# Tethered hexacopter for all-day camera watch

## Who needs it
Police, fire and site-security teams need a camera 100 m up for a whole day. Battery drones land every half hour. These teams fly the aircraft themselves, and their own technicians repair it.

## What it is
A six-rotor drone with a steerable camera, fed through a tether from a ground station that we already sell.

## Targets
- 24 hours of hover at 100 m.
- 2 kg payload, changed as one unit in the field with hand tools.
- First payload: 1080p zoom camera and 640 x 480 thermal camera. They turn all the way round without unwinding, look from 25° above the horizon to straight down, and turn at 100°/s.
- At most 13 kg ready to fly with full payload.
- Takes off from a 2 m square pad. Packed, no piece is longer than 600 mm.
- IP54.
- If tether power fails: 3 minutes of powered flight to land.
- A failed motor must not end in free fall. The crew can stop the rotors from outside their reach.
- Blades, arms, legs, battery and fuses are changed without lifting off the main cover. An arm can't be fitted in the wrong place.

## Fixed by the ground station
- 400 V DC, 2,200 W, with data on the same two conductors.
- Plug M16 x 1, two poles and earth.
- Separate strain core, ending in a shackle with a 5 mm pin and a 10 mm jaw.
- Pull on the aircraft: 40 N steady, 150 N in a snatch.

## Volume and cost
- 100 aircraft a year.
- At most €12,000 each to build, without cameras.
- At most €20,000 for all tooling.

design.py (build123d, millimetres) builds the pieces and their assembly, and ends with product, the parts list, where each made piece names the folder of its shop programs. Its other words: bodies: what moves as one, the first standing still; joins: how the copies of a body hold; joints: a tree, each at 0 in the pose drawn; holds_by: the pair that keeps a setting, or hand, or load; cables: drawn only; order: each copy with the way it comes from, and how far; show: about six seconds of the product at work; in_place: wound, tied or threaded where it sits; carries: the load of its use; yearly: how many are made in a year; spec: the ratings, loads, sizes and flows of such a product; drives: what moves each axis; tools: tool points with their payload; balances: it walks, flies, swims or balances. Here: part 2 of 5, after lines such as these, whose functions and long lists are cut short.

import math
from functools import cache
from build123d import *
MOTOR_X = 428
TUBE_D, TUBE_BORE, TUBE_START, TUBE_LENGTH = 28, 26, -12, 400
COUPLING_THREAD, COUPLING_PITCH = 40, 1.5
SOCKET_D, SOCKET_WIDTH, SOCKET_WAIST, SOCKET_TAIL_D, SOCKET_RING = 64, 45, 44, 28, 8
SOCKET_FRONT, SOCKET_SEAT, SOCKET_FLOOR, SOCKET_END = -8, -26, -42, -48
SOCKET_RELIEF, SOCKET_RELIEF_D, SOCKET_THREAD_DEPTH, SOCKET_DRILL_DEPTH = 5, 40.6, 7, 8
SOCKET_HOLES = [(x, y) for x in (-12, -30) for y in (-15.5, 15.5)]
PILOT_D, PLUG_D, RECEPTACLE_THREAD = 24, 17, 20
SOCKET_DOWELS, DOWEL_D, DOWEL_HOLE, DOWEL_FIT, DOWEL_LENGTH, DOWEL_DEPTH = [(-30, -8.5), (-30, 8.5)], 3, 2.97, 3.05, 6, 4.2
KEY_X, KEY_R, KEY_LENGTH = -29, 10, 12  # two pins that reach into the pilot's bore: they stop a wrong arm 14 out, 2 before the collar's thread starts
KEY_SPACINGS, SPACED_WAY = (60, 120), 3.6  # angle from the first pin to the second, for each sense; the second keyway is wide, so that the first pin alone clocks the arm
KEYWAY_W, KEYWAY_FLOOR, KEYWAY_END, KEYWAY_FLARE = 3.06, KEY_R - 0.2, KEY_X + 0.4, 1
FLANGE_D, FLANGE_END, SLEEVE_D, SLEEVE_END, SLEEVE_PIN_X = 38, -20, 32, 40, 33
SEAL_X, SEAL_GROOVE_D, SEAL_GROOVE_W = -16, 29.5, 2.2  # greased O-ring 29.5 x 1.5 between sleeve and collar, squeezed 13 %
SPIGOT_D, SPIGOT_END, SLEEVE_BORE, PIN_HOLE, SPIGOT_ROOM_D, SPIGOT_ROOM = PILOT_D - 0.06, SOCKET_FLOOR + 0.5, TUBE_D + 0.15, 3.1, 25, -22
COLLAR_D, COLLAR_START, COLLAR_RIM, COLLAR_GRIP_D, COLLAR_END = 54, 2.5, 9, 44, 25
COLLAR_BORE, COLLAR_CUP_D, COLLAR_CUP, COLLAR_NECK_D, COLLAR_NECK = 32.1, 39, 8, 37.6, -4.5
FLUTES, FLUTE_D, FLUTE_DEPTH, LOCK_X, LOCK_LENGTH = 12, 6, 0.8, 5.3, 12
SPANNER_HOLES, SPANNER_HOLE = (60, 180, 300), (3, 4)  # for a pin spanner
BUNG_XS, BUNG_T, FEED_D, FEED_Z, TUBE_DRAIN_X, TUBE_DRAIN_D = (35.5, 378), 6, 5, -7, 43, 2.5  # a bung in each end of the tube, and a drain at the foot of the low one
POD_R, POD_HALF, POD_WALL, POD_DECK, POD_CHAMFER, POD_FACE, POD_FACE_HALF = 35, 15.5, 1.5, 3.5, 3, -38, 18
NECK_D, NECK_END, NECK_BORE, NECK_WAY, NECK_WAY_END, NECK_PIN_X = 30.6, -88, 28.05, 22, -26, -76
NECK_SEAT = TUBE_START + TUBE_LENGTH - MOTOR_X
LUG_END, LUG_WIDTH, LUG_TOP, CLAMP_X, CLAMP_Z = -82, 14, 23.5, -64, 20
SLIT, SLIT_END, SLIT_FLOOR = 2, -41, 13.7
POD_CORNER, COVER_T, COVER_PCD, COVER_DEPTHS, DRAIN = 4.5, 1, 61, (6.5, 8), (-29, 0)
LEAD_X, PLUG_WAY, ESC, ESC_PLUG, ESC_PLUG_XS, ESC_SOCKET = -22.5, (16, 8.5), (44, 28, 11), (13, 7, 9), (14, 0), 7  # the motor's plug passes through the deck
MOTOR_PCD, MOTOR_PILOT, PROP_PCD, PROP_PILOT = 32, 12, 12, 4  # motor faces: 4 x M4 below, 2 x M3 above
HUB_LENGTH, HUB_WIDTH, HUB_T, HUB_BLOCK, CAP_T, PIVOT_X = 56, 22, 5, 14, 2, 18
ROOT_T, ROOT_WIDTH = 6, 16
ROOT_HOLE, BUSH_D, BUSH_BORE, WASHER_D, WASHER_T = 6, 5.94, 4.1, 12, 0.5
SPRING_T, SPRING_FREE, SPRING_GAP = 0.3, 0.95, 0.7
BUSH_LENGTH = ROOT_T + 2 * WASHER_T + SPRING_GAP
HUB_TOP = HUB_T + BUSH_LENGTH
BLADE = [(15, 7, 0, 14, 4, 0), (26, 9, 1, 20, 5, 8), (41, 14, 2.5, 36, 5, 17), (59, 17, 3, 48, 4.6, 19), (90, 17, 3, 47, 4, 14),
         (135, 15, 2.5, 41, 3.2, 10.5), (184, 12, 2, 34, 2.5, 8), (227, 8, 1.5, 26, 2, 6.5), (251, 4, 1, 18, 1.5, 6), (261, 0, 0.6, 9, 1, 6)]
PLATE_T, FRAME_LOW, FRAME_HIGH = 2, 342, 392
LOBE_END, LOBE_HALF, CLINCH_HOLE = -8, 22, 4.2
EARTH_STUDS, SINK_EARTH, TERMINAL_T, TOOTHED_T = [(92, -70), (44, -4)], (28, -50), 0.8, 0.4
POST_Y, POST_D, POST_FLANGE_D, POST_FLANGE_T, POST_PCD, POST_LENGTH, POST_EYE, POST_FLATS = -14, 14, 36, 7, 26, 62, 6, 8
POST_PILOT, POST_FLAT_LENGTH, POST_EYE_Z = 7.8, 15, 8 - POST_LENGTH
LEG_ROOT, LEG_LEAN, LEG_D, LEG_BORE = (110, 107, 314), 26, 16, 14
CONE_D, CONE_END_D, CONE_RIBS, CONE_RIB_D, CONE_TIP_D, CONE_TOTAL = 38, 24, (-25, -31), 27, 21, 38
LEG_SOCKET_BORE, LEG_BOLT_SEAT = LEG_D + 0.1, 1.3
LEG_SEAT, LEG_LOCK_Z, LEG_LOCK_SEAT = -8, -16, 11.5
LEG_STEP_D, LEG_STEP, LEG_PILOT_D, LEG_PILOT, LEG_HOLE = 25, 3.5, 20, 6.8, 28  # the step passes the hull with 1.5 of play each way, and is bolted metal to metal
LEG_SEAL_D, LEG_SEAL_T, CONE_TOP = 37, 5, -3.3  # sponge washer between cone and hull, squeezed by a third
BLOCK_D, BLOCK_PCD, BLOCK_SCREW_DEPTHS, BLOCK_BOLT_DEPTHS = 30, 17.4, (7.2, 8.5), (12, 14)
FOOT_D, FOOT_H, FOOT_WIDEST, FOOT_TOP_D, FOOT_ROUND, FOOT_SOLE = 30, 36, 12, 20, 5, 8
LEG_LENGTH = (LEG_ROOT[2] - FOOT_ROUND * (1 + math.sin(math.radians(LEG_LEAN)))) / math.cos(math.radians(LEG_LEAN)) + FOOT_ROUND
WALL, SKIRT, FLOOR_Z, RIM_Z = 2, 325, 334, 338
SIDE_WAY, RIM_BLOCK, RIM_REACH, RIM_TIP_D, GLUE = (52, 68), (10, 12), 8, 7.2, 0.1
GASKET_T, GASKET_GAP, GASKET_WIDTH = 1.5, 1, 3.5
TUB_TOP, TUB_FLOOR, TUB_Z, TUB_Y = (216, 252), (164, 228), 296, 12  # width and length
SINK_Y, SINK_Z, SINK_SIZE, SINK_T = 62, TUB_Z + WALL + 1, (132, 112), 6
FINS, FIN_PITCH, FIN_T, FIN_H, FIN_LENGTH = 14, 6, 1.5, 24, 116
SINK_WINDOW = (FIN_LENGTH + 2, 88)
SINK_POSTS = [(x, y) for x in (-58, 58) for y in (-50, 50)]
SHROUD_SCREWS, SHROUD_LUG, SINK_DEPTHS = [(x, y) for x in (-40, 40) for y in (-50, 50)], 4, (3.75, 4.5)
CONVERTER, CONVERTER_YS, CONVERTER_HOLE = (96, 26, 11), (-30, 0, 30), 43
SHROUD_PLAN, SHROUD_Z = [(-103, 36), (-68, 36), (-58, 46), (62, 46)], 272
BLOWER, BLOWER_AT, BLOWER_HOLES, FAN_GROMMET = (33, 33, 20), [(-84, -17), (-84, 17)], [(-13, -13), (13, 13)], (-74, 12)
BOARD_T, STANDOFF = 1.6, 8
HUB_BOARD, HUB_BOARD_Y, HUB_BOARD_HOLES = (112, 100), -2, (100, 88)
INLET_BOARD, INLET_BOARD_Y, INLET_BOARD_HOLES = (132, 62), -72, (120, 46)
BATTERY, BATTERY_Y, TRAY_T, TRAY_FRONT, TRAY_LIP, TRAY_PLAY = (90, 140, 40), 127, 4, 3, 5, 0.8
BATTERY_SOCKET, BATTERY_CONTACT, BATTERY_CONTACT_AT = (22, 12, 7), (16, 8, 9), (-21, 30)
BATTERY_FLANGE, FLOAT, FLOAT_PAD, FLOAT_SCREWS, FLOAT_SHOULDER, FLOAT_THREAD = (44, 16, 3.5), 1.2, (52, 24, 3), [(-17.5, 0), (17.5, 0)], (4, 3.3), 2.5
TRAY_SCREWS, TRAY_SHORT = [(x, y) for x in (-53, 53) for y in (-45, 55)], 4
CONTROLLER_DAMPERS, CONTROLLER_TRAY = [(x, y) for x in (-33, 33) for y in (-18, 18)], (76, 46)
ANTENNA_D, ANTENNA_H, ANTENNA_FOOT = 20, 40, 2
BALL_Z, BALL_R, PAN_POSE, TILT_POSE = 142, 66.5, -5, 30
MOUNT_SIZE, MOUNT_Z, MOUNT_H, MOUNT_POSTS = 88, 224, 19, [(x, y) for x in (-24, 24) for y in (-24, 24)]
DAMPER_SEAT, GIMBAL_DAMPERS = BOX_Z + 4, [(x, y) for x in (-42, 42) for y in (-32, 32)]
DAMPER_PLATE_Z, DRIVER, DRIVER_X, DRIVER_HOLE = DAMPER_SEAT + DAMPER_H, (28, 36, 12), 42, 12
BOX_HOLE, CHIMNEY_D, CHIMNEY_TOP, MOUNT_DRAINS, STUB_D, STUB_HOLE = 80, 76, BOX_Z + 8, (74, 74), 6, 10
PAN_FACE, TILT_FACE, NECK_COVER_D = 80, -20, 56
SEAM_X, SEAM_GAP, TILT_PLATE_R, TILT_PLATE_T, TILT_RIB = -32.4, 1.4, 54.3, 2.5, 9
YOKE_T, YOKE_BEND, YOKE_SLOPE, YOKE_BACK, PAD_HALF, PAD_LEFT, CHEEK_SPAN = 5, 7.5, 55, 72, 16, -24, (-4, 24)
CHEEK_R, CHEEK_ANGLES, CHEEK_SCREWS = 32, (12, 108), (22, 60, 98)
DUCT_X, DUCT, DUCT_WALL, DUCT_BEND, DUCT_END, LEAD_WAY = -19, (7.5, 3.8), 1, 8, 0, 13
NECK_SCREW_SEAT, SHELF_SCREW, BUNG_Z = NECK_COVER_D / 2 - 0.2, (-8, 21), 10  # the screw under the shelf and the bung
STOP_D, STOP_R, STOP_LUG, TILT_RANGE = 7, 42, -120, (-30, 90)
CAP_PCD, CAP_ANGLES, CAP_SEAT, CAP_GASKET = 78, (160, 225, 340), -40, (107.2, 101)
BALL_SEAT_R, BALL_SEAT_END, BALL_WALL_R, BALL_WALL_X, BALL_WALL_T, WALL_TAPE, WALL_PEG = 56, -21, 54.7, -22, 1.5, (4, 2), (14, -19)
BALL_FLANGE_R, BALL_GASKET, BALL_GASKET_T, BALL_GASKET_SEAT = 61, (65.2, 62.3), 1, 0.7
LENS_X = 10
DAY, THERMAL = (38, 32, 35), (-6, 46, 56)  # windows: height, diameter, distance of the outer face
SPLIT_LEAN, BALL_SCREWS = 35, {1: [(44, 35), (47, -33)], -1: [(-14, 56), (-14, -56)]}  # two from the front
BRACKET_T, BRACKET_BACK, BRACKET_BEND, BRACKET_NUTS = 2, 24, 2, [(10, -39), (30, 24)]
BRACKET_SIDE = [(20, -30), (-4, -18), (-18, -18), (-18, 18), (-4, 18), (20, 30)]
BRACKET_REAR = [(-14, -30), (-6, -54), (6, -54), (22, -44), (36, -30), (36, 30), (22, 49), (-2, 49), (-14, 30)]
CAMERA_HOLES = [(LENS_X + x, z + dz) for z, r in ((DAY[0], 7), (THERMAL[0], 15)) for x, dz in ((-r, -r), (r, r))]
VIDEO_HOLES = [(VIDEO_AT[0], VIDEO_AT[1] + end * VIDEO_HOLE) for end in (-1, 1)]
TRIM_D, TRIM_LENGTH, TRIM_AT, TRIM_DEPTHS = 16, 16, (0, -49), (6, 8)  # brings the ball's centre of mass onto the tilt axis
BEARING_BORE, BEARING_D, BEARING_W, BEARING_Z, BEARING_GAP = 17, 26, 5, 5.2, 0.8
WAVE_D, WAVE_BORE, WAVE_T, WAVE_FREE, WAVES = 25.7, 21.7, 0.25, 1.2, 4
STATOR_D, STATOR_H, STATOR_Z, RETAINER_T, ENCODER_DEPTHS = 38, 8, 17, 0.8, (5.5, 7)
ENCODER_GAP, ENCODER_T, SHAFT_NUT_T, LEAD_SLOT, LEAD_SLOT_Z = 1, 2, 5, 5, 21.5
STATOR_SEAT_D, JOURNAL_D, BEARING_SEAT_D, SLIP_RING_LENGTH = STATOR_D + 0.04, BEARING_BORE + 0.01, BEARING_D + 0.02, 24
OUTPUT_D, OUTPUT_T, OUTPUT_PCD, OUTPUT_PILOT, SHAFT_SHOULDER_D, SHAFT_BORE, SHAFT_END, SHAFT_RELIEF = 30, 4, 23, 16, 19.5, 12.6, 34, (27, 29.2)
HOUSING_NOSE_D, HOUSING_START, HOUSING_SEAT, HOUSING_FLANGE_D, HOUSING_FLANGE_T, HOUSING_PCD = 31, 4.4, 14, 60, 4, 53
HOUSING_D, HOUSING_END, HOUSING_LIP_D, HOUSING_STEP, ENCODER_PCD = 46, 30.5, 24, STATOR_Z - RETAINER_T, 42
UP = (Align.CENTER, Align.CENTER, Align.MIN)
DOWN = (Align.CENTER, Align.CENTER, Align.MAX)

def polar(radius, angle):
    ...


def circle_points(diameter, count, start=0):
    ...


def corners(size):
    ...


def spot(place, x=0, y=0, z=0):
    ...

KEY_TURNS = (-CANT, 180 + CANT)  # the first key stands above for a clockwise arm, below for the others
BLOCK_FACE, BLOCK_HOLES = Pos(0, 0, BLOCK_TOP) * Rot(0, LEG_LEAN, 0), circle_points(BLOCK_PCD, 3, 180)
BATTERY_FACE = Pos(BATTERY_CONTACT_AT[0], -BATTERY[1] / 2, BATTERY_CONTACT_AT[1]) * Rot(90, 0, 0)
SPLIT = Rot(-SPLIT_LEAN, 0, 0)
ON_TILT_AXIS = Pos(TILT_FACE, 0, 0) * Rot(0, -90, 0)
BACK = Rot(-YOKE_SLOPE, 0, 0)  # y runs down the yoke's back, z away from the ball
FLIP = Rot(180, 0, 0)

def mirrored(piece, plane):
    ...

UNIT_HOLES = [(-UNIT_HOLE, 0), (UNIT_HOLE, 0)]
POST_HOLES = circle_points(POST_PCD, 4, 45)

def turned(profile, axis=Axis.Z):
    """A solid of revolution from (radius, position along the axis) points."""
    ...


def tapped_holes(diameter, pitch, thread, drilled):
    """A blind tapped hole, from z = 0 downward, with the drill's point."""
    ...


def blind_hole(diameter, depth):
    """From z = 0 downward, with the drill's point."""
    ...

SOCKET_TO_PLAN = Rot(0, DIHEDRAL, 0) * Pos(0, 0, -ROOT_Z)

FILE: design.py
def make_arm_socket():
    ring, waist, tail, pilot, thread = SOCKET_D / 2, SOCKET_WAIST / 2, SOCKET_TAIL_D / 2, PILOT_D / 2, COUPLING_THREAD / 2
    front, back = SOCKET_FRONT - SOCKET_RING, SOCKET_SEAT - SOCKET_RING
    outside = [(ring, SOCKET_FRONT), (ring, front), (waist, front), (waist, SOCKET_SEAT + 1), (ring, SOCKET_SEAT + 1), (ring, back), (tail, back), (tail, SOCKET_END)]
    inside = [(RECEPTACLE_THREAD / 2, SOCKET_END), (RECEPTACLE_THREAD / 2, SOCKET_FLOOR), (pilot, SOCKET_FLOOR), (pilot, SOCKET_SEAT - 1), (pilot + 0.5, SOCKET_SEAT),
              (SOCKET_RELIEF_D / 2, SOCKET_SEAT), (SOCKET_RELIEF_D / 2, SOCKET_SEAT + SOCKET_RELIEF), (thread, SOCKET_SEAT + SOCKET_RELIEF), (thread, SOCKET_FRONT - 0.3), (thread + 0.3, SOCKET_FRONT)]
    with BuildPart() as socket:
        add(turned(outside + inside, Axis.X))
        with Locations(SOCKET_TO_PLAN * Pos(0, 0, FRAME_LOW)):
            Box(200, SOCKET_WIDTH, FRAME_HIGH - FRAME_LOW, align=UP, mode=Mode.INTERSECT)
        with Locations([SOCKET_TO_PLAN * Pos(x, y, z) * turn for x, y in SOCKET_HOLES for z, turn in ((FRAME_HIGH, Rot()), (FRAME_LOW, FLIP))]):
            add(tapped_holes(3, 0.5, SOCKET_THREAD_DEPTH, SOCKET_DRILL_DEPTH), mode=Mode.SUBTRACT)
        with Locations([SOCKET_TO_PLAN * Pos(x, y, FRAME_LOW) * FLIP for x, y in SOCKET_DOWELS]):
            add(blind_hole(DOWEL_HOLE, DOWEL_DEPTH + 1), mode=Mode.SUBTRACT)
        with Locations([Rot(turn + more, 0, 0) * Pos(KEY_X, 0, 0) for turn, spacing in zip(KEY_TURNS, KEY_SPACINGS) for more in (0, spacing)]):
            Cylinder(DOWEL_HOLE / 2, SOCKET_D / 2, align=UP, mode=Mode.SUBTRACT)
    return socket.part


def make_tether_post():
    r = POST_D / 2
    with BuildPart() as post:
        add(turned([(0, 1.5), (POST_PILOT / 2 - 0.3, 1.5), (POST_PILOT / 2, 1.2), (POST_PILOT / 2, 0), (POST_FLANGE_D / 2, 0), (POST_FLANGE_D / 2, -POST_FLANGE_T), (r + 1.5, -POST_FLANGE_T), (r, -POST_FLANGE_T - 1.5),
                    (r, 1 - POST_LENGTH), (r - 1, -POST_LENGTH), (0, -POST_LENGTH)]))
        with Locations([(0, side * (POST_FLATS / 2 + 5), -POST_LENGTH) for side in (-1, 1)]):
            Box(20, 10, POST_FLAT_LENGTH, align=UP, mode=Mode.SUBTRACT)
        with Locations((0, 0, POST_EYE_Z)):
            Cylinder(POST_EYE / 2, 20, rotation=(90, 0, 0), mode=Mode.SUBTRACT)
        with Locations(POST_HOLES):
            Cylinder(2, POST_FLANGE_T, align=DOWN, mode=Mode.SUBTRACT)
    return post.part


def sink_profile():
    half = SINK_SIZE[1] / 2
    comb = [(y + dy, z) for y in (FIN_PITCH * (k - (FINS - 1) / 2) for k in range(FINS)) for dy, z in ((-FIN_T / 2, 0), (-FIN_T / 2, -FIN_H), (FIN_T / 2, -FIN_H), (FIN_T / 2, 0))]
    return [(-half, 0), *comb, (half, 0), (half, SINK_T), (-half, SINK_T)]


CONVERTER_HOLES = [(x, y) for y in CONVERTER_YS for x in (-CONVERTER_HOLE, CONVERTER_HOLE)]


def make_heat_sink():
    with BuildPart() as sink:
        with BuildSketch(Plane.YZ):
            Polygon(*sink_profile(), align=None)
        extrude(amount=SINK_SIZE[0] / 2, both=True)
        with Locations([(side * (FIN_LENGTH / 2 + 10), 0) for side in (-1, 1)]):
            Box(20, 200, FIN_H, align=DOWN, mode=Mode.SUBTRACT)
        with Locations([*SINK_POSTS, SINK_EARTH]):
            Cylinder(1.5, SINK_T, align=UP, mode=Mode.SUBTRACT)
        with Locations([Pos(x, y, SINK_T) for x, y in CONVERTER_HOLES] + [Pos(x, y) * FLIP for x, y in SHROUD_SCREWS]):  # blind, to keep the rain out
            add(tapped_holes(3, 0.5, *SINK_DEPTHS), mode=Mode.SUBTRACT)
    return sink.part


def make_sink_gasket():
    with BuildPart() as gasket:
        with BuildSketch():
            RectangleRounded(*SINK_SIZE, 3)
            RectangleRounded(*SINK_WINDOW, 2, mode=Mode.SUBTRACT)
            with Locations(SHROUD_SCREWS):
                Circle(3.2, mode=Mode.SUBTRACT)
        extrude(amount=GASKET_T)
    return gasket.part


def make_shroud():
    """Leads the blowers' air through the fins, from left to right."""
    with BuildPart() as shroud:
        with BuildSketch(Plane.XY.offset(SHROUD_Z)) as plan:
            Polygon(*[(x, -y) for x, y in SHROUD_PLAN], *reversed(SHROUD_PLAN), align=None)
            fillet(plan.vertices().group_by(Axis.X)[0], 4)
        extrude(amount=TUB_Z - SHROUD_Z)
        offset(amount=-WALL, openings=[shroud.faces().sort_by(axis)[-1] for axis in (Axis.X, Axis.Z)], kind=Kind.INTERSECTION)
        with Locations([(x, y, TUB_Z) for x, y in SHROUD_SCREWS]):
            Box(12, 10, SHROUD_LUG, align=DOWN)
            Cylinder(1.7, SHROUD_LUG, align=DOWN, mode=Mode.SUBTRACT)
        with Locations((FAN_GROMMET[0], -SHROUD_PLAN[0][1], TUB_Z)):
            Box(8, 8, 12, align=DOWN, mode=Mode.SUBTRACT)
        with BuildSketch(Plane.XY.offset(SHROUD_Z)):
            with Locations(BLOWER_AT):
                with Locations(BLOWER_HOLES):
                    Circle(1.7)
                for y, length in ((-8.25, 18), (-2.75, 25), (2.75, 25), (8.25, 18)):
                    with Locations((0, y)):
                        SlotOverall(length, 3.5)
        extrude(amount=WALL, mode=Mode.SUBTRACT)
    return shroud.part


def make_battery_tray():
    """A sleeve that is open to the tail: the battery slides in under its lips, and presses the socket's flange against the pad on the front wall."""
    width, length, height = BATTERY[0] + TRAY_PLAY, BATTERY[1] - TRAY_SHORT, BATTERY[2] + TRAY_PLAY
    with BuildPart() as tray:
        with Locations((0, -(TRAY_FRONT + TRAY_SHORT) / 2)):
            Box(width + 2 * WALL, length + TRAY_FRONT, TRAY_T + height + WALL, align=UP)
        with Locations((0, -TRAY_SHORT / 2, TRAY_T)):
            Box(width, length, height, align=UP, mode=Mode.SUBTRACT)
            chamfer(tray.edges(Select.LAST).group_by(Axis.Y)[-1], 0.8)
            Box(width - 2 * TRAY_LIP, length, height + WALL, align=UP, mode=Mode.SUBTRACT)
        with Locations(Pos(0, 0, TRAY_T) * BATTERY_FACE):
            Box(*FLOAT_PAD[:2], BATTERY_FLANGE[2] + FLOAT_PAD[2], align=UP)
            for wide, high, depth in (BATTERY_FLANGE, BATTERY_SOCKET):
                Box(wide + 2 * FLOAT, high + 2 * FLOAT, depth, align=UP, mode=Mode.SUBTRACT)
            with Locations(FLOAT_SCREWS):
                Cylinder(FLOAT_SHOULDER[0] / 2 + FLOAT, BATTERY_SOCKET[2], align=UP, mode=Mode.SUBTRACT)
        for plane, size, points, reach in ((Plane.XY, (74, 54), [(0, -34), (0, 28)], TRAY_T), (Plane.YZ, (54, 26), [(-34, 24), (28, 24)], width),
                                           (Plane.XZ.offset(BATTERY[1] / 2), (30, 26), [(25, 24)], TRAY_FRONT)):
            with BuildSketch(plane):
                with Locations(points):
                    RectangleRounded(*size, 6)
            extrude(amount=reach, both=True, mode=Mode.SUBTRACT)
        with Locations(TRAY_SCREWS):
            Box(12, 10, TRAY_T, align=UP)
            Cylinder(1.7, TRAY_T, align=UP, mode=Mode.SUBTRACT)
    return tray.part


def make_controller_tray():
    with BuildPart() as tray:
        with BuildSketch():
            RectangleRounded(*CONTROLLER_TRAY, 5)
            RectangleRounded(28, 32, 5, mode=Mode.SUBTRACT)
            with Locations(CONTROLLER_DAMPERS + UNIT_HOLES):
                Circle(1.7, mode=Mode.SUBTRACT)
        extrude(amount=PLATE_T)
    return tray.part


def make_antenna_foot():
    with BuildPart() as foot:
        with BuildSketch():
            SlotCenterToCenter(2 * SOCKET_HOLES[1][1], 9, rotation=90)
            with Locations([(0, y) for _, y in SOCKET_HOLES[:2]]):
                Circle(1.7, mode=Mode.SUBTRACT)
        extrude(amount=ANTENNA_FOOT)
        Cylinder(ANTENNA_D / 2 + 1.3, 7, align=UP)
        with Locations((0, 0, ANTENNA_FOOT)):
            Cylinder(ANTENNA_D / 2 + 0.1, 10, align=UP, mode=Mode.SUBTRACT)
            with Locations((-ANTENNA_D / 2, 0)):
                Box(6, 6, 10, align=UP, mode=Mode.SUBTRACT)
    return foot.part


def bare_board(size, holes):
    with BuildPart() as board:
        with BuildSketch():
            RectangleRounded(*size, 3)
            with Locations(corners(holes)):
                Circle(1.6, mode=Mode.SUBTRACT)
        extrude(amount=BOARD_T)
    return board.part


def make_hub_board():
    return bare_board(HUB_BOARD, HUB_BOARD_HOLES)


def make_inlet_board():
    return bare_board(INLET_BOARD, INLET_BOARD_HOLES)


# ======== Arms ========

def keyway(width):
    """What is cut from the top of the spigot's pilot, with a flared mouth."""
    half = width / 2
    with BuildPart() as cut:
        with BuildSketch(Plane.XY.offset(KEYWAY_FLOOR)):
            Polygon(*[(x, side * y) for side in (1, -1) for x, y in ((KEYWAY_END, half), (SPIGOT_END + 2 * KEYWAY_FLARE, half), (SPIGOT_END, half + KEYWAY_FLARE))[::side]], align=None)
            with Locations((KEYWAY_END, 0)):
                Circle(half)
        extrude(amount=3, dir=(0, 0, 1))
    return cut.part


def make_spigot(spacing):
    pilot, groove, sleeve = SPIGOT_D / 2, SEAL_GROOVE_D / 2, SLEEVE_D / 2
    a, b = SEAL_X - SEAL_GROOVE_W / 2, SEAL_X + SEAL_GROOVE_W / 2
    with BuildPart() as spigot:
        add(turned([(PLUG_D / 2, SPIGOT_END), (pilot - 0.6, SPIGOT_END), (pilot, SPIGOT_END + 1.5), (pilot, SOCKET_SEAT), (FLANGE_D / 2, SOCKET_SEAT), (FLANGE_D / 2, FLANGE_END),
                    (sleeve, FLANGE_END), (sleeve, a), (groove, a), (groove, b), (sleeve, b), (sleeve, SLEEVE_END - 0.6), (sleeve - 0.6, SLEEVE_END),
                    (SLEEVE_BORE / 2 + 0.4, SLEEVE_END), (SLEEVE_BORE / 2, SLEEVE_END - 0.4), (SLEEVE_BORE / 2, TUBE_START), (SPIGOT_ROOM_D / 2, TUBE_START),
                    (SPIGOT_ROOM_D / 2, SPIGOT_ROOM), (PLUG_D / 2, SPIGOT_ROOM)], Axis.X))
        with Locations((SLEEVE_PIN_X, 0, 0)):
            Cylinder(PIN_HOLE / 2, 40, rotation=(90, 0, 0), mode=Mode.SUBTRACT)
        for turn, width in ((0, KEYWAY_W), (spacing, SPACED_WAY)):
            add(Rot(turn, 0, 0) * keyway(width), mode=Mode.SUBTRACT)
    return spigot.part


def make_arm_bung():
    """Closed-cell sponge, slit to go over the feed; the tube squeezes it shut, and sealant holds it."""
    with BuildPart() as bung:
        with BuildSketch():
            Circle(TUBE_BORE / 2 + 0.5)
            with Locations((0, -FEED_Z)):
                Circle(FEED_D / 2 - 0.1, mode=Mode.SUBTRACT)
                Rectangle(0.4, TUBE_BORE, align=(Align.CENTER, Align.MIN), mode=Mode.SUBTRACT)
        extrude(amount=BUNG_T)
    return bung.part


FLUTE_CENTRES = circle_points(COLLAR_GRIP_D + FLUTE_D - 2 * FLUTE_DEPTH, FLUTES)


def make_collar():
    """Run down by hand, drawn tight with a pin spanner, and locked by a screw that bears on the keyed spigot."""
    thread, rim, grip, bore = COUPLING_THREAD / 2, COLLAR_D / 2, COLLAR_GRIP_D / 2, COLLAR_BORE / 2
    with BuildPart() as collar:
        add(turned([(bore, FLANGE_END + 1.3), (bore + 0.5, FLANGE_END), (thread - 1.2, FLANGE_END), (thread, FLANGE_END + 1.2), (thread, COLLAR_NECK), (COLLAR_NECK_D / 2, COLLAR_NECK), (COLLAR_NECK_D / 2, COLLAR_START),
                    (rim, COLLAR_START), (rim, COLLAR_RIM - 1.5), (rim - 1.5, COLLAR_RIM), (grip, COLLAR_RIM), (grip, COLLAR_END - 1), (grip - 1, COLLAR_END),
                    (COLLAR_CUP_D / 2, COLLAR_END), (COLLAR_CUP_D / 2, COLLAR_CUP), (bore, COLLAR_CUP)], Axis.X))
        with BuildSketch(Plane.YZ.offset(COLLAR_RIM)):
            with Locations(FLUTE_CENTRES):
                Circle(FLUTE_D / 2)
        extrude(amount=COLLAR_END - COLLAR_RIM, mode=Mode.SUBTRACT)
        with Locations((LOCK_X, 0, 0)):
            Cylinder(1.5, rim, align=UP, mode=Mode.SUBTRACT)
        with Locations([Rot(turn, 0, 0) * Pos(LOCK_X, 0, rim) for turn in SPANNER_HOLES]):
            add(blind_hole(*SPANNER_HOLE), mode=Mode.SUBTRACT)
    return collar.part


def pod_outline():
    """A circle round the motor, drawn out to a flat face at the neck."""
    reach, bearing = math.hypot(POD_FACE, POD_FACE_HALF), math.atan2(POD_FACE_HALF, POD_FACE)
    angle = bearing - math.acos(POD_R / reach)
    x, y = POD_R * math.cos(angle), POD_R * math.sin(angle)
    with BuildSketch() as outline:
        with BuildLine():
            ThreePointArc((x, -y), (POD_R, 0), (x, y))
            Polyline((x, y), (POD_FACE, POD_FACE_HALF), (POD_FACE, -POD_FACE_HALF), (x, -y))
        make_face()
    return outline.sketch


COVER_HOLES, MOTOR_HOLES = circle_points(COVER_PCD, 3), circle_points(MOTOR_PCD, 4, 45)


def pod_pocket():
    with BuildSketch() as pocket:
        Circle(POD_R - POD_WALL)
        with Locations(COVER_HOLES):
            Circle(3.5, mode=Mode.SUBTRACT)
        fillet([v for v in pocket.vertices() if abs(v.Y) > 0.1], POD_CORNER)
    return pocket.sketch


def neck_section():
    with BuildSketch() as section_:
        Circle(NECK_D / 2)
        Rectangle(LUG_WIDTH, LUG_TOP, align=(Align.CENTER, Align.MIN))
        fillet([v for v in section_.vertices() if 5 < v.Y < LUG_TOP - 1], 6.5)
    return section_.sketch


def make_pod():
    with BuildPart() as pod:
        extrude(pod_outline(), amount=POD_HALF, both=True)
        chamfer(pod.edges().group_by(Axis.Z)[-1].filter_by(lambda e: e.center().X > POD_FACE + 0.1), POD_CHAMFER)
        with BuildSketch(Plane.YZ.offset(POD_FACE)):
            Circle(NECK_D / 2)
        extrude(amount=NECK_END - POD_FACE)
        with BuildSketch(Plane.YZ.offset(POD_FACE)):
            add(neck_section())
        extrude(amount=LUG_END - POD_FACE)
        add(turned([(0, NECK_END), (NECK_BORE / 2 + 0.3, NECK_END), (NECK_BORE / 2, NECK_END + 0.3), (NECK_BORE / 2, NECK_SEAT), (NECK_WAY / 2, NECK_SEAT), (NECK_WAY / 2, NECK_WAY_END), (0, NECK_WAY_END)], Axis.X), mode=Mode.SUBTRACT)
        with BuildSketch(Plane.XY.offset(-POD_HALF)):  # room for the speed controller
            add(pod_pocket())
        extrude(amount=2 * POD_HALF - POD_DECK, mode=Mode.SUBTRACT)
        with BuildSketch(Plane.XY.offset(SLIT_FLOOR)):  # clamp slit
            with Locations((SLIT_END - 30, 0)):
                SlotOverall(60, SLIT)
        extrude(amount=12, mode=Mode.SUBTRACT)
        with BuildSketch(Plane.XY.offset(POD_HALF)):
            Circle(MOTOR_PILOT / 2)
            with Locations(MOTOR_HOLES):
                Circle(2.25)
            with Locations((LEAD_X, 0)):
                SlotOverall(*PLUG_WAY, rotation=90)
        extrude(amount=-POD_DECK, mode=Mode.SUBTRACT)
        with Locations([Pos(x, y, -POD_HALF) * FLIP for x, y in COVER_HOLES]):
            add(tapped_holes(2.5, 0.45, *COVER_DEPTHS), mode=Mode.SUBTRACT)
        with Locations(Pos(CLAMP_X, 0, CLAMP_Z) * Rot(-90, 0, 0)):
            Cylinder(1.7, 12, align=UP, mode=Mode.SUBTRACT)
            Cylinder(1.5, 12, align=DOWN, mode=Mode.SUBTRACT)
        with Locations((NECK_PIN_X, 0, 0)):
            Cylinder(PIN_HOLE / 2, 40, rotation=(90, 0, 0), mode=Mode.SUBTRACT)
    return pod.part


def make_pod_cover():
    with BuildPart() as cover:
        with BuildSketch():
            add(pod_outline())
            with Locations(COVER_HOLES):
                Circle(1.45, mode=Mode.SUBTRACT)
            with Locations(DRAIN):  # lets the rain out at the low side
                Circle(1.25, mode=Mode.SUBTRACT)
        extrude(amount=COVER_T)
    return cover.part


PIVOT_HOLES, PROP_HOLES = [(-PIVOT_X, 0), (PIVOT_X, 0)], circle_points(PROP_PCD, 2, 90)


def make_hub():
    with BuildPart() as hub:
        with BuildSketch():
            SlotOverall(HUB_LENGTH, HUB_WIDTH)
        extrude(amount=HUB_T)
        Box(HUB_BLOCK, HUB_WIDTH, HUB_TOP, align=UP)
        for points, diameter in ((PIVOT_HOLES, 4), (PROP_HOLES, 3.4), ([(0, 0)], PROP_PILOT)):
            with Locations(points):
                Cylinder(diameter / 2, HUB_TOP, align=UP, mode=Mode.SUBTRACT)
    return hub.part


def make_pivot_bush():
    """The pivot screw clamps it between cap and hub; the blade swings on it."""
    return ring(BUSH_D, BUSH_BORE, BUSH_LENGTH)


def make_hub_cap():
    with BuildPart() as cap:
        with BuildSketch():
            SlotOverall(HUB_LENGTH - 2, HUB_WIDTH - 2)
            for points, diameter in ((PIVOT_HOLES, 4.3), (PROP_HOLES, 3.4)):
                with Locations(points):
                    Circle(diameter / 2, mode=Mode.SUBTRACT)
        extrude(amount=CAP_T)
    return cap.part


# ======== Legs ========

def make_leg_block():
    r = BLOCK_D / 2
    with BuildPart() as block:
        add(turned([(0, LEG_PILOT + 0.5), (LEG_PILOT_D / 2, LEG_PILOT + 0.5), (LEG_PILOT_D / 2, LEG_STEP + 0.4), (LEG_PILOT_D / 2 + 0.4, LEG_STEP), (r - 0.3, LEG_STEP), (r, LEG_STEP + 0.3), (r, 40), (0, 40)]))
        with Locations(BLOCK_FACE):
            Box(60, 60, 30, align=UP, mode=Mode.SUBTRACT)
            with Locations(BLOCK_HOLES):
                add(tapped_holes(4, 0.7, *BLOCK_SCREW_DEPTHS), mode=Mode.SUBTRACT)
        with Locations(Pos(0, 0, LEG_PILOT + 0.5) * FLIP):
            add(tapped_holes(6, 1, *BLOCK_BOLT_DEPTHS), mode=Mode.SUBTRACT)
    return block.part


def leg_socket_profile():
    """The outside, from the tip up to the seal."""
    ribs = [(d / 2, z + dz) for z in reversed(CONE_RIBS) for d, dz in ((CONE_END_D, -3), (CONE_RIB_D, -3), (CONE_RIB_D, 0), (CONE_END_D, 0))]
    return [(CONE_TIP_D / 2, -CONE_TOTAL), *ribs, (CONE_END_D / 2, CONE_RIBS[0] + 3), (CONE_RIB_D / 2, CONE_RIBS[0] + 3), (CONE_D / 2, CONE_TOP - 1), (CONE_D / 2, CONE_TOP)]


def make_leg_socket():
    pilot, bore = (LEG_PILOT_D - 0.1) / 2, LEG_SOCKET_BORE / 2
    with BuildPart() as socket:
        add(turned([*leg_socket_profile(), (LEG_STEP_D / 2, CONE_TOP), (LEG_STEP_D / 2, LEG_STEP - 0.5), (LEG_STEP_D / 2 - 0.5, LEG_STEP), (pilot, LEG_STEP), (pilot, LEG_PILOT - 0.5), (pilot - 0.5, LEG_PILOT), (3.3, LEG_PILOT),
                    (3.3, LEG_BOLT_SEAT), (5.5, LEG_BOLT_SEAT), (5.5, LEG_SEAT), (bore, LEG_SEAT), (bore, 0.5 - CONE_TOTAL), (bore + 0.5, -CONE_TOTAL)]))
        with Locations(Pos(0, 0, LEG_LOCK_Z) * Rot(0, 90, 0)):
            Cylinder(1.7, 20, align=UP, mode=Mode.SUBTRACT)
            Cylinder(1.5, 20, align=DOWN, mode=Mode.SUBTRACT)
            with Locations((0, 0, LEG_LOCK_SEAT)):
                Cylinder(3, 10, align=UP, mode=Mode.SUBTRACT)
    return socket.part


def make_leg_seal():
    return ring(LEG_SEAL_D, LEG_STEP_D, LEG_SEAL_T)

def make_foot():
    with BuildPart() as foot:
        with BuildSketch(Plane.XZ):
            with BuildLine():
                heel = CenterArc((FOOT_ROUND, FOOT_ROUND), FOOT_ROUND, -90, 55)
                Polyline(heel @ 1, (FOOT_D / 2, FOOT_WIDEST - 1), (FOOT_D / 2, FOOT_WIDEST + 3), (FOOT_D / 2 - 1.5, 21), (FOOT_D / 2 - 2.5, 22), (FOOT_D / 2 - 2.5, 27),
                         (FOOT_D / 2 - 3.5, 28), (FOOT_D / 2 - 3.5, 33), (FOOT_TOP_D / 2, FOOT_H), (LEG_D / 2 + 0.05, FOOT_H), (LEG_D / 2 + 0.05, FOOT_SOLE), (0, FOOT_SOLE), (0, 0), heel @ 0)
            make_face()
        revolve(axis=Axis.Z)
    return foot.part


# ======== Gimbal ========

HOUSING_HOLES, OUTPUT_HOLES, ENCODER_HOLES = circle_points(HOUSING_PCD, 3, 90), circle_points(OUTPUT_PCD, 4, 45), circle_points(ENCODER_PCD, 2, 60)
CAP_HOLES = [polar(CAP_PCD / 2, angle) for angle in CAP_ANGLES]
CHEEK_HOLES, FLANGE_THREADS = [polar(HOUSING_PCD / 2, angle) for angle in CHEEK_SCREWS], [polar(HOUSING_PCD / 2, 90 - angle) for angle in CHEEK_SCREWS]
DRIVER_HOLES = [(DRIVER_X, -DRIVER_HOLE), (DRIVER_X, DRIVER_HOLE)]
TILT_SEAT = TILT_FACE - HOUSING_SEAT


def make_joint_housing():
    flange, seat, stator = HOUSING_SEAT + HOUSING_FLANGE_T, BEARING_SEAT_D / 2, STATOR_SEAT_D / 2
    with BuildPart() as housing:
        add(turned([(HOUSING_LIP_D / 2, HOUSING_START), (HOUSING_NOSE_D / 2 - 0.5, HOUSING_START), (HOUSING_NOSE_D / 2, HOUSING_START + 0.5), (HOUSING_NOSE_D / 2, HOUSING_SEAT),
                    (HOUSING_FLANGE_D / 2, HOUSING_SEAT), (HOUSING_FLANGE_D / 2, flange), (HOUSING_D / 2, flange), (HOUSING_D / 2, HOUSING_END), (stator + 0.4, HOUSING_END), (stator, HOUSING_END - 0.4),
                    (stator, HOUSING_STEP), (seat + 0.4, HOUSING_STEP), (seat, HOUSING_STEP - 0.4), (seat, BEARING_Z), (HOUSING_LIP_D / 2, BEARING_Z)]))
        with Locations([(x, y, HOUSING_SEAT) for x, y in HOUSING_HOLES]):
            Cylinder(1.7, HOUSING_FLANGE_T, align=UP, mode=Mode.SUBTRACT)
        with Locations([(x, y, HOUSING_END) for x, y in ENCODER_HOLES]):
            add(tapped_holes(2, 0.4, *ENCODER_DEPTHS), mode=Mode.SUBTRACT)
        with Locations([(x, y, HOUSING_SEAT) for x, y in FLANGE_THREADS]):  # for the yoke's cheek
            Cylinder(1.5, HOUSING_FLANGE_T, align=UP, mode=Mode.SUBTRACT)
        with Locations((0, -HOUSING_D / 2, LEAD_SLOT_Z)):  # the stator's leads leave here, outside the encoder ring
            Box(LEAD_SLOT, 12, HOUSING_END - LEAD_SLOT_Z, align=UP, mode=Mode.SUBTRACT)
    return housing.part


def make_joint_shaft():
    journal, crest, pilot = JOURNAL_D / 2, BEARING_BORE / 2, (OUTPUT_PILOT - 0.1) / 2
    with BuildPart() as shaft:
        add(turned([(SHAFT_BORE / 2, -1.5), (pilot - 0.3, -1.5), (pilot, -1.2), (pilot, 0), (OUTPUT_D / 2, 0), (OUTPUT_D / 2, OUTPUT_T), (SHAFT_SHOULDER_D / 2, OUTPUT_T), (SHAFT_SHOULDER_D / 2, BEARING_Z),
                    (journal, BEARING_Z), (journal, SHAFT_RELIEF[0]), (crest - 0.75, SHAFT_RELIEF[0]), (crest - 0.75, SHAFT_RELIEF[1]), (crest, SHAFT_RELIEF[1]),
                    (crest, SHAFT_END - 0.7), (crest - 0.7, SHAFT_END), (SHAFT_BORE / 2, SHAFT_END)]))
        with Locations(OUTPUT_HOLES):
            Cylinder(1.5, OUTPUT_T, align=UP, mode=Mode.SUBTRACT)
    return shaft.part


def ring(outside, inside, height, start=0):
    with BuildPart() as body:
        with BuildSketch(Plane.XY.offset(start)):
            Circle(outside / 2)
            Circle(inside / 2, mode=Mode.SUBTRACT)
        extrude(amount=height)
    return body.part


def make_bearing_retainer():
    """Stands 0.2 off the upper bearing, and takes only a shock."""
    return ring(STATOR_D - 0.4, 23, RETAINER_T)


def make_gimbal_mount():
    seat = BALL_Z + PAN_FACE + HOUSING_SEAT
    with BuildPart() as mount:
        with BuildSketch(Plane.XY.offset(MOUNT_Z)):
            RectangleRounded(MOUNT_SIZE, MOUNT_SIZE, 4)
        extrude(amount=MOUNT_H)
        offset(amount=-WALL, openings=mount.faces().sort_by(Axis.Z)[-1])
        add(ring(CHIMNEY_D, CHIMNEY_D - 3, CHIMNEY_TOP - MOUNT_Z, MOUNT_Z))  # rises into the belly box; rain falls outside it and leaves by four drains
        with Locations([(x, y, MOUNT_Z) for x, y in corners(MOUNT_DRAINS)]):
            Cylinder(2, WALL, align=UP, mode=Mode.SUBTRACT)
        with Locations((0, 0, MOUNT_Z)):  # seat of the pan module and posts to the damper plate
            Cylinder(HOUSING_NOSE_D / 2 + 2.5, seat - MOUNT_Z, align=UP)
            with Locations(HOUSING_HOLES):
                Cylinder(3.6, seat - MOUNT_Z, align=UP)
            with Locations(MOUNT_POSTS):
                Cylinder(3.5, DAMPER_PLATE_Z - MOUNT_Z, align=UP)
            Cylinder(HOUSING_NOSE_D / 2 + 0.15, 40, align=UP, mode=Mode.SUBTRACT)
        with Locations([(x, y, seat) for x, y in HOUSING_HOLES] + [(x, y, DAMPER_PLATE_Z) for x, y in MOUNT_POSTS]):
            Cylinder(1.15, 10, align=DOWN, mode=Mode.SUBTRACT)
    return mount.part


def make_damper_plate():
    with BuildPart() as plate:
        with BuildSketch():
            RectangleRounded(97, 78, 6)
            with Locations(GIMBAL_DAMPERS + MOUNT_POSTS + DRIVER_HOLES):
                Circle(1.7, mode=Mode.SUBTRACT)
            Circle(STUB_HOLE / 2, mode=Mode.SUBTRACT)
            with Locations((0, -22), (0, 22)):
                RectangleRounded(32, 22, 5, mode=Mode.SUBTRACT)
            with Locations((-28, 0)):
                RectangleRounded(30, 16, 5, mode=Mode.SUBTRACT)
        extrude(amount=PLATE_T)
    return plate.part


def half_space(x, side):
    return Solid.make_box(100, 200, 200, Plane((x if side > 0 else x - 100, -100, -100)))


CHEEK_X = TILT_SEAT - HOUSING_FLANGE_T
# the axes of the yoke's two bends: the pad's as y and z, and as its place down the back; the cheek's as x, and height over the ball's centre
FOLD_X, FOLD_HIGH, PAD_BEND_Z = CHEEK_X + YOKE_BEND, YOKE_BACK - YOKE_BEND, PAN_FACE - YOKE_T - YOKE_BEND
PAD_BEND_Y = (FOLD_HIGH - PAD_BEND_Z * math.cos(math.radians(YOKE_SLOPE))) / math.sin(math.radians(YOKE_SLOPE))
BACK_START = spot(BACK.inverse(), 0, PAD_BEND_Y, PAD_BEND_Z)[1]
BACK_OUTLINE = [(PAD_LEFT, BACK_START), (PAD_HALF, BACK_START), (PAD_HALF, BACK_START + 12), (FOLD_X + 17, CHEEK_SPAN[1]), (FOLD_X, CHEEK_SPAN[1]), (FOLD_X, CHEEK_SPAN[0] - YOKE_T)]
ACROSS_BACK = Plane(BACK * Plane.YZ.location)
NECK_SCREW = Pos(0, 0, PAN_FACE - YOKE_T / 2) * Rot(0, 90, 0)


def pad_outline():
    with BuildSketch() as outline:
        Polygon((-PAD_HALF, -PAD_HALF), (PAD_HALF, -PAD_HALF), (PAD_HALF, PAD_BEND_Y), (PAD_LEFT, PAD_BEND_Y), (PAD_LEFT, PAD_BEND_Y - 6), align=None)
        fillet(outline.vertices().group_by(Axis.Y)[0], 12)
    return outline.sketch


def cheek_outline():
    """Seen along the tilt axis, with the back level; its fork sits on the housing's cup."""
    first, last = (angle + YOKE_SLOPE for angle in CHEEK_ANGLES)
    with BuildSketch() as outline:
        Polygon((0, 0), polar(CHEEK_R, first), (CHEEK_SPAN[1], 41), (CHEEK_SPAN[1], FOLD_HIGH), (CHEEK_SPAN[0], FOLD_HIGH), (CHEEK_SPAN[0], 46), polar(CHEEK_R + 2, last - 28), polar(CHEEK_R, last), align=None)
        Circle(HOUSING_D / 2 + 0.2, mode=Mode.SUBTRACT)
    return outline.sketch


def yoke_bend(angle):
    """The section of a bend about the origin, from +y round toward +x."""
    with BuildSketch() as bend:
        Circle(YOKE_BEND + YOKE_T)
        Circle(YOKE_BEND, mode=Mode.SUBTRACT)
        Polygon((0, 0), polar(30, 90 - angle), polar(30, 90), align=None, mode=Mode.INTERSECT)
    return bend.sketch


def make_yoke():
    """One bent plate from the pan shaft's flange to the tilt housing's, so that no plastic lies between the two axes."""
    with BuildPart() as yoke:
        with BuildSketch(Plane.XY.offset(PAN_FACE - YOKE_T)):
            add(pad_outline())
            Circle(OUTPUT_PILOT / 2 + 0.1, mode=Mode.SUBTRACT)
            with Locations(OUTPUT_HOLES):
                Circle(1.7, mode=Mode.SUBTRACT)
            with Locations(SHELF_SCREW):
                Circle(1.25, mode=Mode.SUBTRACT)
        extrude(amount=YOKE_T)
        with Locations(NECK_SCREW):
            Cylinder(1.25, PAD_HALF, align=UP, mode=Mode.SUBTRACT)
        with BuildSketch(Plane.YZ.offset(PAD_LEFT)):
            add(Pos(PAD_BEND_Y, PAD_BEND_Z) * yoke_bend(YOKE_SLOPE))
        extrude(amount=PAD_HALF - PAD_LEFT)
        with BuildSketch(Plane(BACK).offset(YOKE_BACK)):
            Polygon(*BACK_OUTLINE, align=None)
        extrude(amount=YOKE_T)
        with BuildSketch(Plane(BACK * Plane.XZ.location).offset(-CHEEK_SPAN[1])):
            add(Pos(FOLD_X, FOLD_HIGH) * Rot(0, 0, 90) * yoke_bend(90))
        extrude(amount=CHEEK_SPAN[1] - CHEEK_SPAN[0])
        with BuildSketch(ACROSS_BACK.offset(CHEEK_X)):
            add(cheek_outline())
        extrude(amount=-YOKE_T)
        with BuildSketch(Plane.YZ.offset(CHEEK_X)):
            with Locations(CHEEK_HOLES):
                Circle(1.7)
        extrude(amount=-YOKE_T, mode=Mode.SUBTRACT)
    return yoke.part


def inside_bend(depth, radius, steps=2):
    """Points, as y and z, of an arc that joins the pad and the back at a depth under both."""
    high = PAN_FACE - YOKE_T - depth - radius
    back = (YOKE_BACK - depth - radius - high * math.cos(math.radians(YOKE_SLOPE))) / math.sin(math.radians(YOKE_SLOPE))
    return [(back + y, high + z) for y, z in (polar(radius, 90 - YOKE_SLOPE * k / steps) for k in range(steps + 1))]


def under_yoke(depth, radius):
    """Seen along the tilt axis: the room that lies so far under the yoke's pad and back, as far as the duct runs."""
    bend, start = inside_bend(depth, radius), PAD_HALF - 2
    with BuildSketch() as room:
        with BuildLine():
            ThreePointArc(*bend)
            Polyline(bend[0], (start, bend[0][1]), (start, 0), spot(BACK, 0, DUCT_END, 20)[1:], spot(BACK, 0, DUCT_END, YOKE_BACK - depth)[1:], bend[2])
        make_face()
    return room.sketch


def duct(width, top, wall):
    with BuildPart() as strip:
        with BuildSketch(Plane.YZ.offset(DUCT_X)):
            add(under_yoke(top, YOKE_BEND - top))
            add(under_yoke(DUCT[1] + wall, DUCT_BEND - wall), mode=Mode.SUBTRACT)
        extrude(amount=width / 2, both=True)
    return strip.part


def make_neck_cover():
    """Screwed under the yoke's pad. Its tail is an open channel, which goes over the leads to the tilt stage when they lie in place."""
    shelf = PAN_FACE - YOKE_T
    with BuildPart() as neck:
        with Locations((0, 0, PAN_FACE)):
            Cylinder(NECK_COVER_D / 2, 24, align=DOWN)
        Sphere(BALL_R + 0.8, rotation=(0, 90, 0), mode=Mode.SUBTRACT)
        with Locations((0, 0, shelf - WALL)):
            Cylinder(NECK_COVER_D / 2 - WALL, 24, align=DOWN, mode=Mode.SUBTRACT)
            Cylinder(OUTPUT_D / 2, WALL, align=UP, mode=Mode.SUBTRACT)
            with Locations(SHELF_SCREW):
                Cylinder(1.45, WALL, align=UP, mode=Mode.SUBTRACT)
        with BuildSketch(Plane.XY.offset(shelf)):
            add(pad_outline())
            offset(amount=0.3)
            with Locations((PAD_HALF, 0)):  # land for the screw in the side
                Rectangle(2, 8, align=(Align.MIN, Align.CENTER), mode=Mode.SUBTRACT)
        extrude(amount=2 * YOKE_T, mode=Mode.SUBTRACT)
        with Locations(NECK_SCREW * Pos(0, 0, NECK_SCREW_SEAT)):
            Cylinder(1.45, NECK_SCREW_SEAT, align=DOWN, mode=Mode.SUBTRACT)
            Cylinder(2.8, 1, align=UP, mode=Mode.SUBTRACT)
        add(duct(DUCT[0] + 2 * DUCT_WALL, 0.2, DUCT_WALL))
        add(duct(DUCT[0], 0, 0), mode=Mode.SUBTRACT)
        with Locations((DUCT_X - DUCT[0] / 2, PAD_HALF - 2, shelf)):
            Box(PAD_HALF, 18, WALL, align=(Align.MIN, Align.MAX, Align.MAX), mode=Mode.SUBTRACT)
    return neck.part


def cheek_band(play):
    """Where the cheek passes through the cap's wall."""
    return Pos(sum(CHEEK_SPAN) / 2, 41) * Rectangle(CHEEK_SPAN[1] - CHEEK_SPAN[0] + 2 * play, 30, align=(Align.CENTER, Align.MIN), mode=Mode.PRIVATE)


STOP_CLEAR = math.degrees(2 * math.asin(STOP_D / 2 / STOP_R)) + 3  # the stops stand 3 degrees past each end of the tilt


def make_tilt_plate():
    """Closes the tilt cap, and carries it and the two stops, so that no hand winds up the lead."""
    housing_holes, face = [spot(ON_TILT_AXIS, x, y)[1:] for x, y in HOUSING_HOLES], Plane.YZ.offset(TILT_SEAT)
    with BuildPart() as filler:  # closes the cap's notch behind the cheek, and guides the leads
        with BuildSketch(ACROSS_BACK.offset(CHEEK_X + 0.2)):
            add(cheek_band(0))
        extrude(amount=SEAM_X - SEAM_GAP / 2 - CHEEK_X - 0.2)
        Sphere(BALL_R, rotation=(0, 90, 0), mode=Mode.INTERSECT)
        with Locations(BACK * Pos(CHEEK_X, LEAD_WAY, 50)):
            Box(2 * DUCT[1], DUCT[0], 30, mode=Mode.SUBTRACT)
    with BuildPart() as plate:
        with BuildSketch(face):
            Circle(TILT_PLATE_R)
        extrude(amount=TILT_PLATE_T)
        add(filler.part)
        with BuildSketch(face):
            Circle(HOUSING_NOSE_D / 2 + 2.5)
            with Locations(housing_holes):
                Circle(3.6)
            with Locations(polar(STOP_R, STOP_LUG + TILT_RANGE[0] - STOP_CLEAR), polar(STOP_R, STOP_LUG + TILT_RANGE[1] + STOP_CLEAR)):
                Circle(STOP_D / 2)
        extrude(amount=TILT_RIB)
        with BuildSketch(face):
            with Locations(CAP_HOLES):
                Circle(3)
        extrude(amount=CAP_SEAT - TILT_SEAT)
        with BuildSketch(face):
            Circle(HOUSING_NOSE_D / 2 + 0.15)
            with Locations(housing_holes):
                Circle(1.15)
        extrude(amount=TILT_RIB, mode=Mode.SUBTRACT)
        for start, points, radius in ((CAP_SEAT, CAP_HOLES, 0.87), (TILT_SEAT, CHEEK_HOLES, 2)):
            with BuildSketch(Plane.YZ.offset(start)):
                with Locations(points):
                    Circle(radius)
            extrude(amount=TILT_SEAT + 1.6 - start, mode=Mode.SUBTRACT)
    return plate.part


def make_cap_gasket():
    with BuildPart() as gasket:
        with BuildSketch():
            Circle(CAP_GASKET[0] / 2)
            Circle(CAP_GASKET[1] / 2, mode=Mode.SUBTRACT)
            add(cheek_band(0), mode=Mode.SUBTRACT)
        extrude(amount=GASKET_T)
    return gasket.part


def make_tilt_cap():
    with BuildPart() as cap:
        Sphere(BALL_R, rotation=(0, 90, 0))
        Sphere(BALL_R - WALL, rotation=(0, 90, 0), mode=Mode.SUBTRACT)
        with BuildPart():
            with BuildSketch(Plane.YZ.offset(CAP_SEAT)):
                with Locations(CAP_HOLES):
                    Circle(3.8)
            extrude(amount=-25)
            with BuildSketch(Plane.YZ.offset(TILT_SEAT - GASKET_GAP)):  # ledge for the gasket
                Circle(BALL_R)
                Circle(CAP_GASKET[1] / 2 - 0.3, mode=Mode.SUBTRACT)
            extrude(amount=-1.5)
            Sphere(BALL_R - 1, rotation=(0, 90, 0), mode=Mode.INTERSECT)
        add(half_space(SEAM_X - SEAM_GAP / 2, -1), mode=Mode.INTERSECT)
        with BuildSketch(ACROSS_BACK.offset(CHEEK_X - YOKE_T - 0.3)):  # notch for the yoke
            add(cheek_band(0.3))
        extrude(amount=20, mode=Mode.SUBTRACT)
        with Locations((CHEEK_X - 0.5, 0, -BALL_R)):  # drain
            Cylinder(1.5, 20, align=UP, mode=Mode.SUBTRACT)
        for x, radius in ((CAP_SEAT, 1.25), (CAP_SEAT - 2.5, 2.3)):
            with BuildSketch(Plane.YZ.offset(x)):
                with Locations(CAP_HOLES):
                    Circle(radius)
            extrude(amount=-30, mode=Mode.SUBTRACT)
    return cap.part


def make_ball_wall():
    """Bonded round the tilt shaft's flange, it closes the ball's mouth: the cameras' room has no running seal. A peg clocks its stop lug."""
    hub, back, rim = OUTPUT_D / 2 + GLUE, BALL_WALL_X - BALL_WALL_T, BALL_WALL_X - WALL_TAPE[0]
    with BuildPart() as wall:
        add(turned([(hub, TILT_FACE), (hub + WALL, TILT_FACE), (hub + WALL, BALL_WALL_X), (BALL_WALL_R, BALL_WALL_X), (BALL_WALL_R, rim), (BALL_WALL_R - BALL_WALL_T, rim),
                    (BALL_WALL_R - BALL_WALL_T, back), (hub, back)], Axis.X))
        for centre, diameter, length in ((polar(STOP_R, STOP_LUG), STOP_D, -7), (WALL_PEG, 3, TILT_FACE + BRACKET_T - BALL_WALL_X)):
            with BuildSketch(Plane.YZ.offset(BALL_WALL_X)):
                with Locations(centre):
                    Circle(diameter / 2)
            extrude(amount=length)
    return wall.part


SPLIT_PLANE = Plane(SPLIT * Rot(90, 0, 0))
WINDOW_T, BALL_BOSSES = 2, BALL_SCREWS[1] + BALL_SCREWS[-1]


def ball_gasket_outline():
    """Round the split, from the wall's seal to the wall's seal."""
    start = BALL_WALL_X - WALL_TAPE[0]
    with BuildSketch() as outline:
        Circle(BALL_GASKET[0])
        Circle(BALL_GASKET[1], mode=Mode.SUBTRACT)
        with Locations([(start, side * (BALL_SEAT_R + 1.7)) for side in (-1, 1)]):
            Rectangle(WALL_TAPE[0], 3.4, align=(Align.MIN, Align.CENTER))
        with Locations((start, 0)):
            Rectangle(100, 140, align=(Align.MIN, Align.CENTER), mode=Mode.INTERSECT)
    return outline.sketch


def make_ball_gasket():
    with BuildPart() as gasket:
        extrude(ball_gasket_outline(), amount=BALL_GASKET_T, dir=(0, 0, 1))
    return gasket.part


def ball_half(bosses, side):
    """The front (1) or rear (-1) half of the hollow ball with its bosses."""
    with BuildPart() as half:
        Sphere(BALL_R, rotation=(0, 90, 0))
        Sphere(BALL_R - WALL, rotation=(0, 90, 0), mode=Mode.SUBTRACT)
        with BuildPart():
            add(bosses)
            with BuildSketch(SPLIT_PLANE):  # flange for the gasket
                Circle(BALL_R)
                Circle(BALL_FLANGE_R, mode=Mode.SUBTRACT)
            extrude(amount=2.5 * side)
            add(half_space(BALL_SEAT_END, -1))  # seat for the wall's seal
            Sphere(BALL_R - 1, rotation=(0, 90, 0), mode=Mode.INTERSECT)
        with BuildSketch(Plane.YZ.offset(BALL_SEAT_END)):
            Circle(BALL_SEAT_R)
        extrude(amount=-20, mode=Mode.SUBTRACT)
        add(half_space(SEAM_X + SEAM_GAP / 2, 1), mode=Mode.INTERSECT)
        split(bisect_by=SPLIT_PLANE, keep=Keep.TOP if side > 0 else Keep.BOTTOM)
        for screws, start, radius, depth in ((side, 0, 1.25, 50), (side, 2.5, 2.3, 50), (-side, 0, 0.87, 9)):
            with BuildSketch(SPLIT_PLANE.offset(side * start)):
                with Locations(BALL_SCREWS[screws]):
                    Circle(radius)
            extrude(amount=side * depth, mode=Mode.SUBTRACT)
    return half.part


def make_ball_front():
    with BuildPart() as bosses:
        with BuildSketch(SPLIT_PLANE):
            with Locations(BALL_BOSSES):
                Circle(3.8)
        extrude(amount=50)
        for z, diameter, depth in (DAY, THERMAL):
            with BuildSketch(Plane.XZ.offset(depth - WINDOW_T - 1.5)):
                with Locations((LENS_X, z)):
                    Circle(diameter / 2 + 1.6)
            extrude(amount=40)
    with BuildPart() as front:
        add(ball_half(bosses.part, 1))
        with BuildSketch(SPLIT_PLANE):
            add(ball_gasket_outline())
        extrude(amount=BALL_GASKET_SEAT, mode=Mode.SUBTRACT)
        for z, diameter, depth in (DAY, THERMAL):
            for start, radius in ((depth - WINDOW_T, diameter / 2), (depth - WINDOW_T - 1.5, diameter / 2 - 2.5)):
                with BuildSketch(Plane.XZ.offset(start)):
                    with Locations((LENS_X, z)):
                        Circle(radius)
                extrude(amount=40, mode=Mode.SUBTRACT)
    return front.part


def make_ball_rear():
    back = Plane.XZ.offset(-BRACKET_BACK - BRACKET_T)
    with BuildPart() as bosses:
        with BuildSketch(SPLIT_PLANE):
            with Locations(BALL_BOSSES):
                Circle(3.8)
        extrude(amount=-50)
        with BuildSketch(back):
            with Locations(BRACKET_NUTS):
                Circle(4.8)
        extrude(amount=-45)
    with BuildPart() as rear:
        add(ball_half(bosses.part, -1))
        with BuildPart():  # lip inside the front half
            with BuildSketch(SPLIT_PLANE):
                Circle(BALL_FLANGE_R + 1)
                Circle(BALL_FLANGE_R - 1.6, mode=Mode.SUBTRACT)
            extrude(amount=-2)
            with BuildSketch(SPLIT_PLANE):
                Circle(BALL_FLANGE_R - 0.3)
                Circle(BALL_FLANGE_R - 1.6, mode=Mode.SUBTRACT)
            extrude(amount=2.5)
            with BuildSketch(SPLIT_PLANE):
                with Locations(BALL_BOSSES):
                    Circle(6)
            extrude(amount=3, both=True, mode=Mode.SUBTRACT)
            add(half_space(BALL_SCREWS[-1][0][0], 1), mode=Mode.INTERSECT)
        for start, radius in ((0, 1.7), (-3, 3.2)):
            with BuildSketch(back.offset(start)):
                with Locations(BRACKET_NUTS):
                    Circle(radius)
            extrude(amount=-45, mode=Mode.SUBTRACT)
    return rear.part


BRACKET_AXIS = (TILT_FACE + BRACKET_T + BRACKET_BEND, BRACKET_BACK - BRACKET_BEND)


def make_camera_bracket():
    (x, y), half = BRACKET_AXIS, BRACKET_SIDE[-1][1]
    with BuildPart() as bracket:
        with BuildSketch(Plane.YZ.offset(TILT_FACE)):
            Polygon((y, -half), *BRACKET_SIDE, (y, half), align=None)
            Circle(OUTPUT_PILOT / 2 + 0.1, mode=Mode.SUBTRACT)
            with Locations(OUTPUT_HOLES):
                Circle(1.7, mode=Mode.SUBTRACT)
            with Locations(WALL_PEG):
                Circle(1.7, mode=Mode.SUBTRACT)
        extrude(amount=BRACKET_T, dir=(1, 0, 0))
        with BuildSketch(Plane.XZ.offset(-BRACKET_BACK)):
            Polygon((x, -half), *BRACKET_REAR, (x, half), align=None)
            for points, diameter in (([*CAMERA_HOLES, TRIM_AT], 3.4), (BRACKET_NUTS + VIDEO_HOLES, CLINCH_HOLE)):
                with Locations(points):
                    Circle(diameter / 2, mode=Mode.SUBTRACT)
        extrude(amount=BRACKET_T, dir=(0, 1, 0))
        with BuildSketch():
            with Locations((x, y)):
                Circle(BRACKET_BEND + BRACKET_T)
                Circle(BRACKET_BEND, mode=Mode.SUBTRACT)
                Rectangle(10, 10, align=(Align.MAX, Align.MIN), mode=Mode.INTERSECT)
        extrude(amount=half, both=True)
    return bracket.part


def make_trim_weight():
    r = TRIM_D / 2
    with BuildPart() as weight:
        add(turned([(0, 0), (r - 0.5, 0), (r, -0.5), (r, -TRIM_LENGTH), (0, -TRIM_LENGTH)]))
        add(tapped_holes(3, 0.5, *TRIM_DEPTHS), mode=Mode.SUBTRACT)
    return weight.part


# ======== Bought parts ========

def make_arm_tube():
    with BuildPart() as tube:
        with BuildSketch(Plane.YZ.offset(TUBE_START)):
            Circle(TUBE_D / 2)
            Circle(TUBE_BORE / 2, mode=Mode.SUBTRACT)
        extrude(amount=TUBE_LENGTH)
        with Locations((SLEEVE_PIN_X, 0, 0), (MOTOR_X + NECK_PIN_X, 0, 0)):
            Cylinder(PIN_HOLE / 2, 40, rotation=(90, 0, 0), mode=Mode.SUBTRACT)
        with Locations((TUBE_DRAIN_X, 0, 0)):
            Cylinder(TUBE_DRAIN_D / 2, TUBE_D, align=DOWN, mode=Mode.SUBTRACT)
    return tube.part


def make_leg_tube():
    with BuildPart() as tube:
        add(ring(LEG_D, LEG_BORE, LEG_LENGTH - FOOT_SOLE + LEG_SEAT, FOOT_SOLE - LEG_LENGTH))
        with Locations((0, 0, LEG_LOCK_Z)):
            Cylinder(1.55, 20, rotation=(0, 90, 0), mode=Mode.SUBTRACT)
    return tube.part


def make_blade():
    """Turns anticlockwise, seen from above."""
    with BuildPart() as blade:
        for x, y, z, chord, thick, pitch in BLADE:
            camber = thick * min(pitch / 20, 0.4)
            with BuildSketch(Plane.YZ.offset(x)):
                with BuildLine():
                    edge = Pos(y, z) * Rot(0, 0, pitch)
                    for side in (1, -1):
                        Spline([spot(edge, -chord * along, camber * bow + side * thick * full)[:2] for along, bow, full in ((0, 0, 0), (0.1, 0.45, 0.36), (0.35, 1, 0.5), (0.7, 0.8, 0.3), (1, 0, 0))])
                make_face()
        loft()
        with BuildSketch():
            with Locations((5, 0)):
                SlotCenterToCenter(10, ROOT_WIDTH)
            with Locations((13.5, 0)):
                RectangleRounded(13, ROOT_WIDTH, 4)
            Circle(ROOT_HOLE / 2, mode=Mode.SUBTRACT)
        extrude(amount=ROOT_T / 2, both=True)
    return blade.part


def make_blade_cw():
    return mirrored(make_blade(), Plane.XZ)


def make_spring_washer():
    """Bowed, at its free height; the hub cap presses it down to its gap."""
    r = WASHER_D / 2
    with BuildPart() as washer:
        with BuildSketch(Plane.XZ):
            with BuildLine():
                low, high = (ThreePointArc((-r, z), (0, z + SPRING_FREE - SPRING_T), (r, z)) for z in (0, SPRING_T))
                for end in (0, 1):
                    Line(low @ end, high @ end)
            make_face()
        extrude(amount=r, both=True)
        add(ring(WASHER_D - 0.2, 6.4, 2 * SPRING_FREE), mode=Mode.INTERSECT)
    return washer.part


def make_wave_washer():
    """At its free height; between the outer rings of a joint's bearings it takes up their play."""
    with BuildPart() as wave:
        for k in range(9):
            with BuildSketch(Plane.XZ.rotated((0, 0, 360 / WAVES * k / 8))):
                with Locations((WAVE_BORE / 2, (WAVE_FREE - WAVE_T) * math.sin(math.pi * k / 8) ** 2)):
                    Rectangle((WAVE_D - WAVE_BORE) / 2, WAVE_T, align=(Align.MIN, Align.MIN))
        loft()
    with BuildPart() as washer:
        with PolarLocations(0, WAVES):
            add(wave.part)
    return washer.part
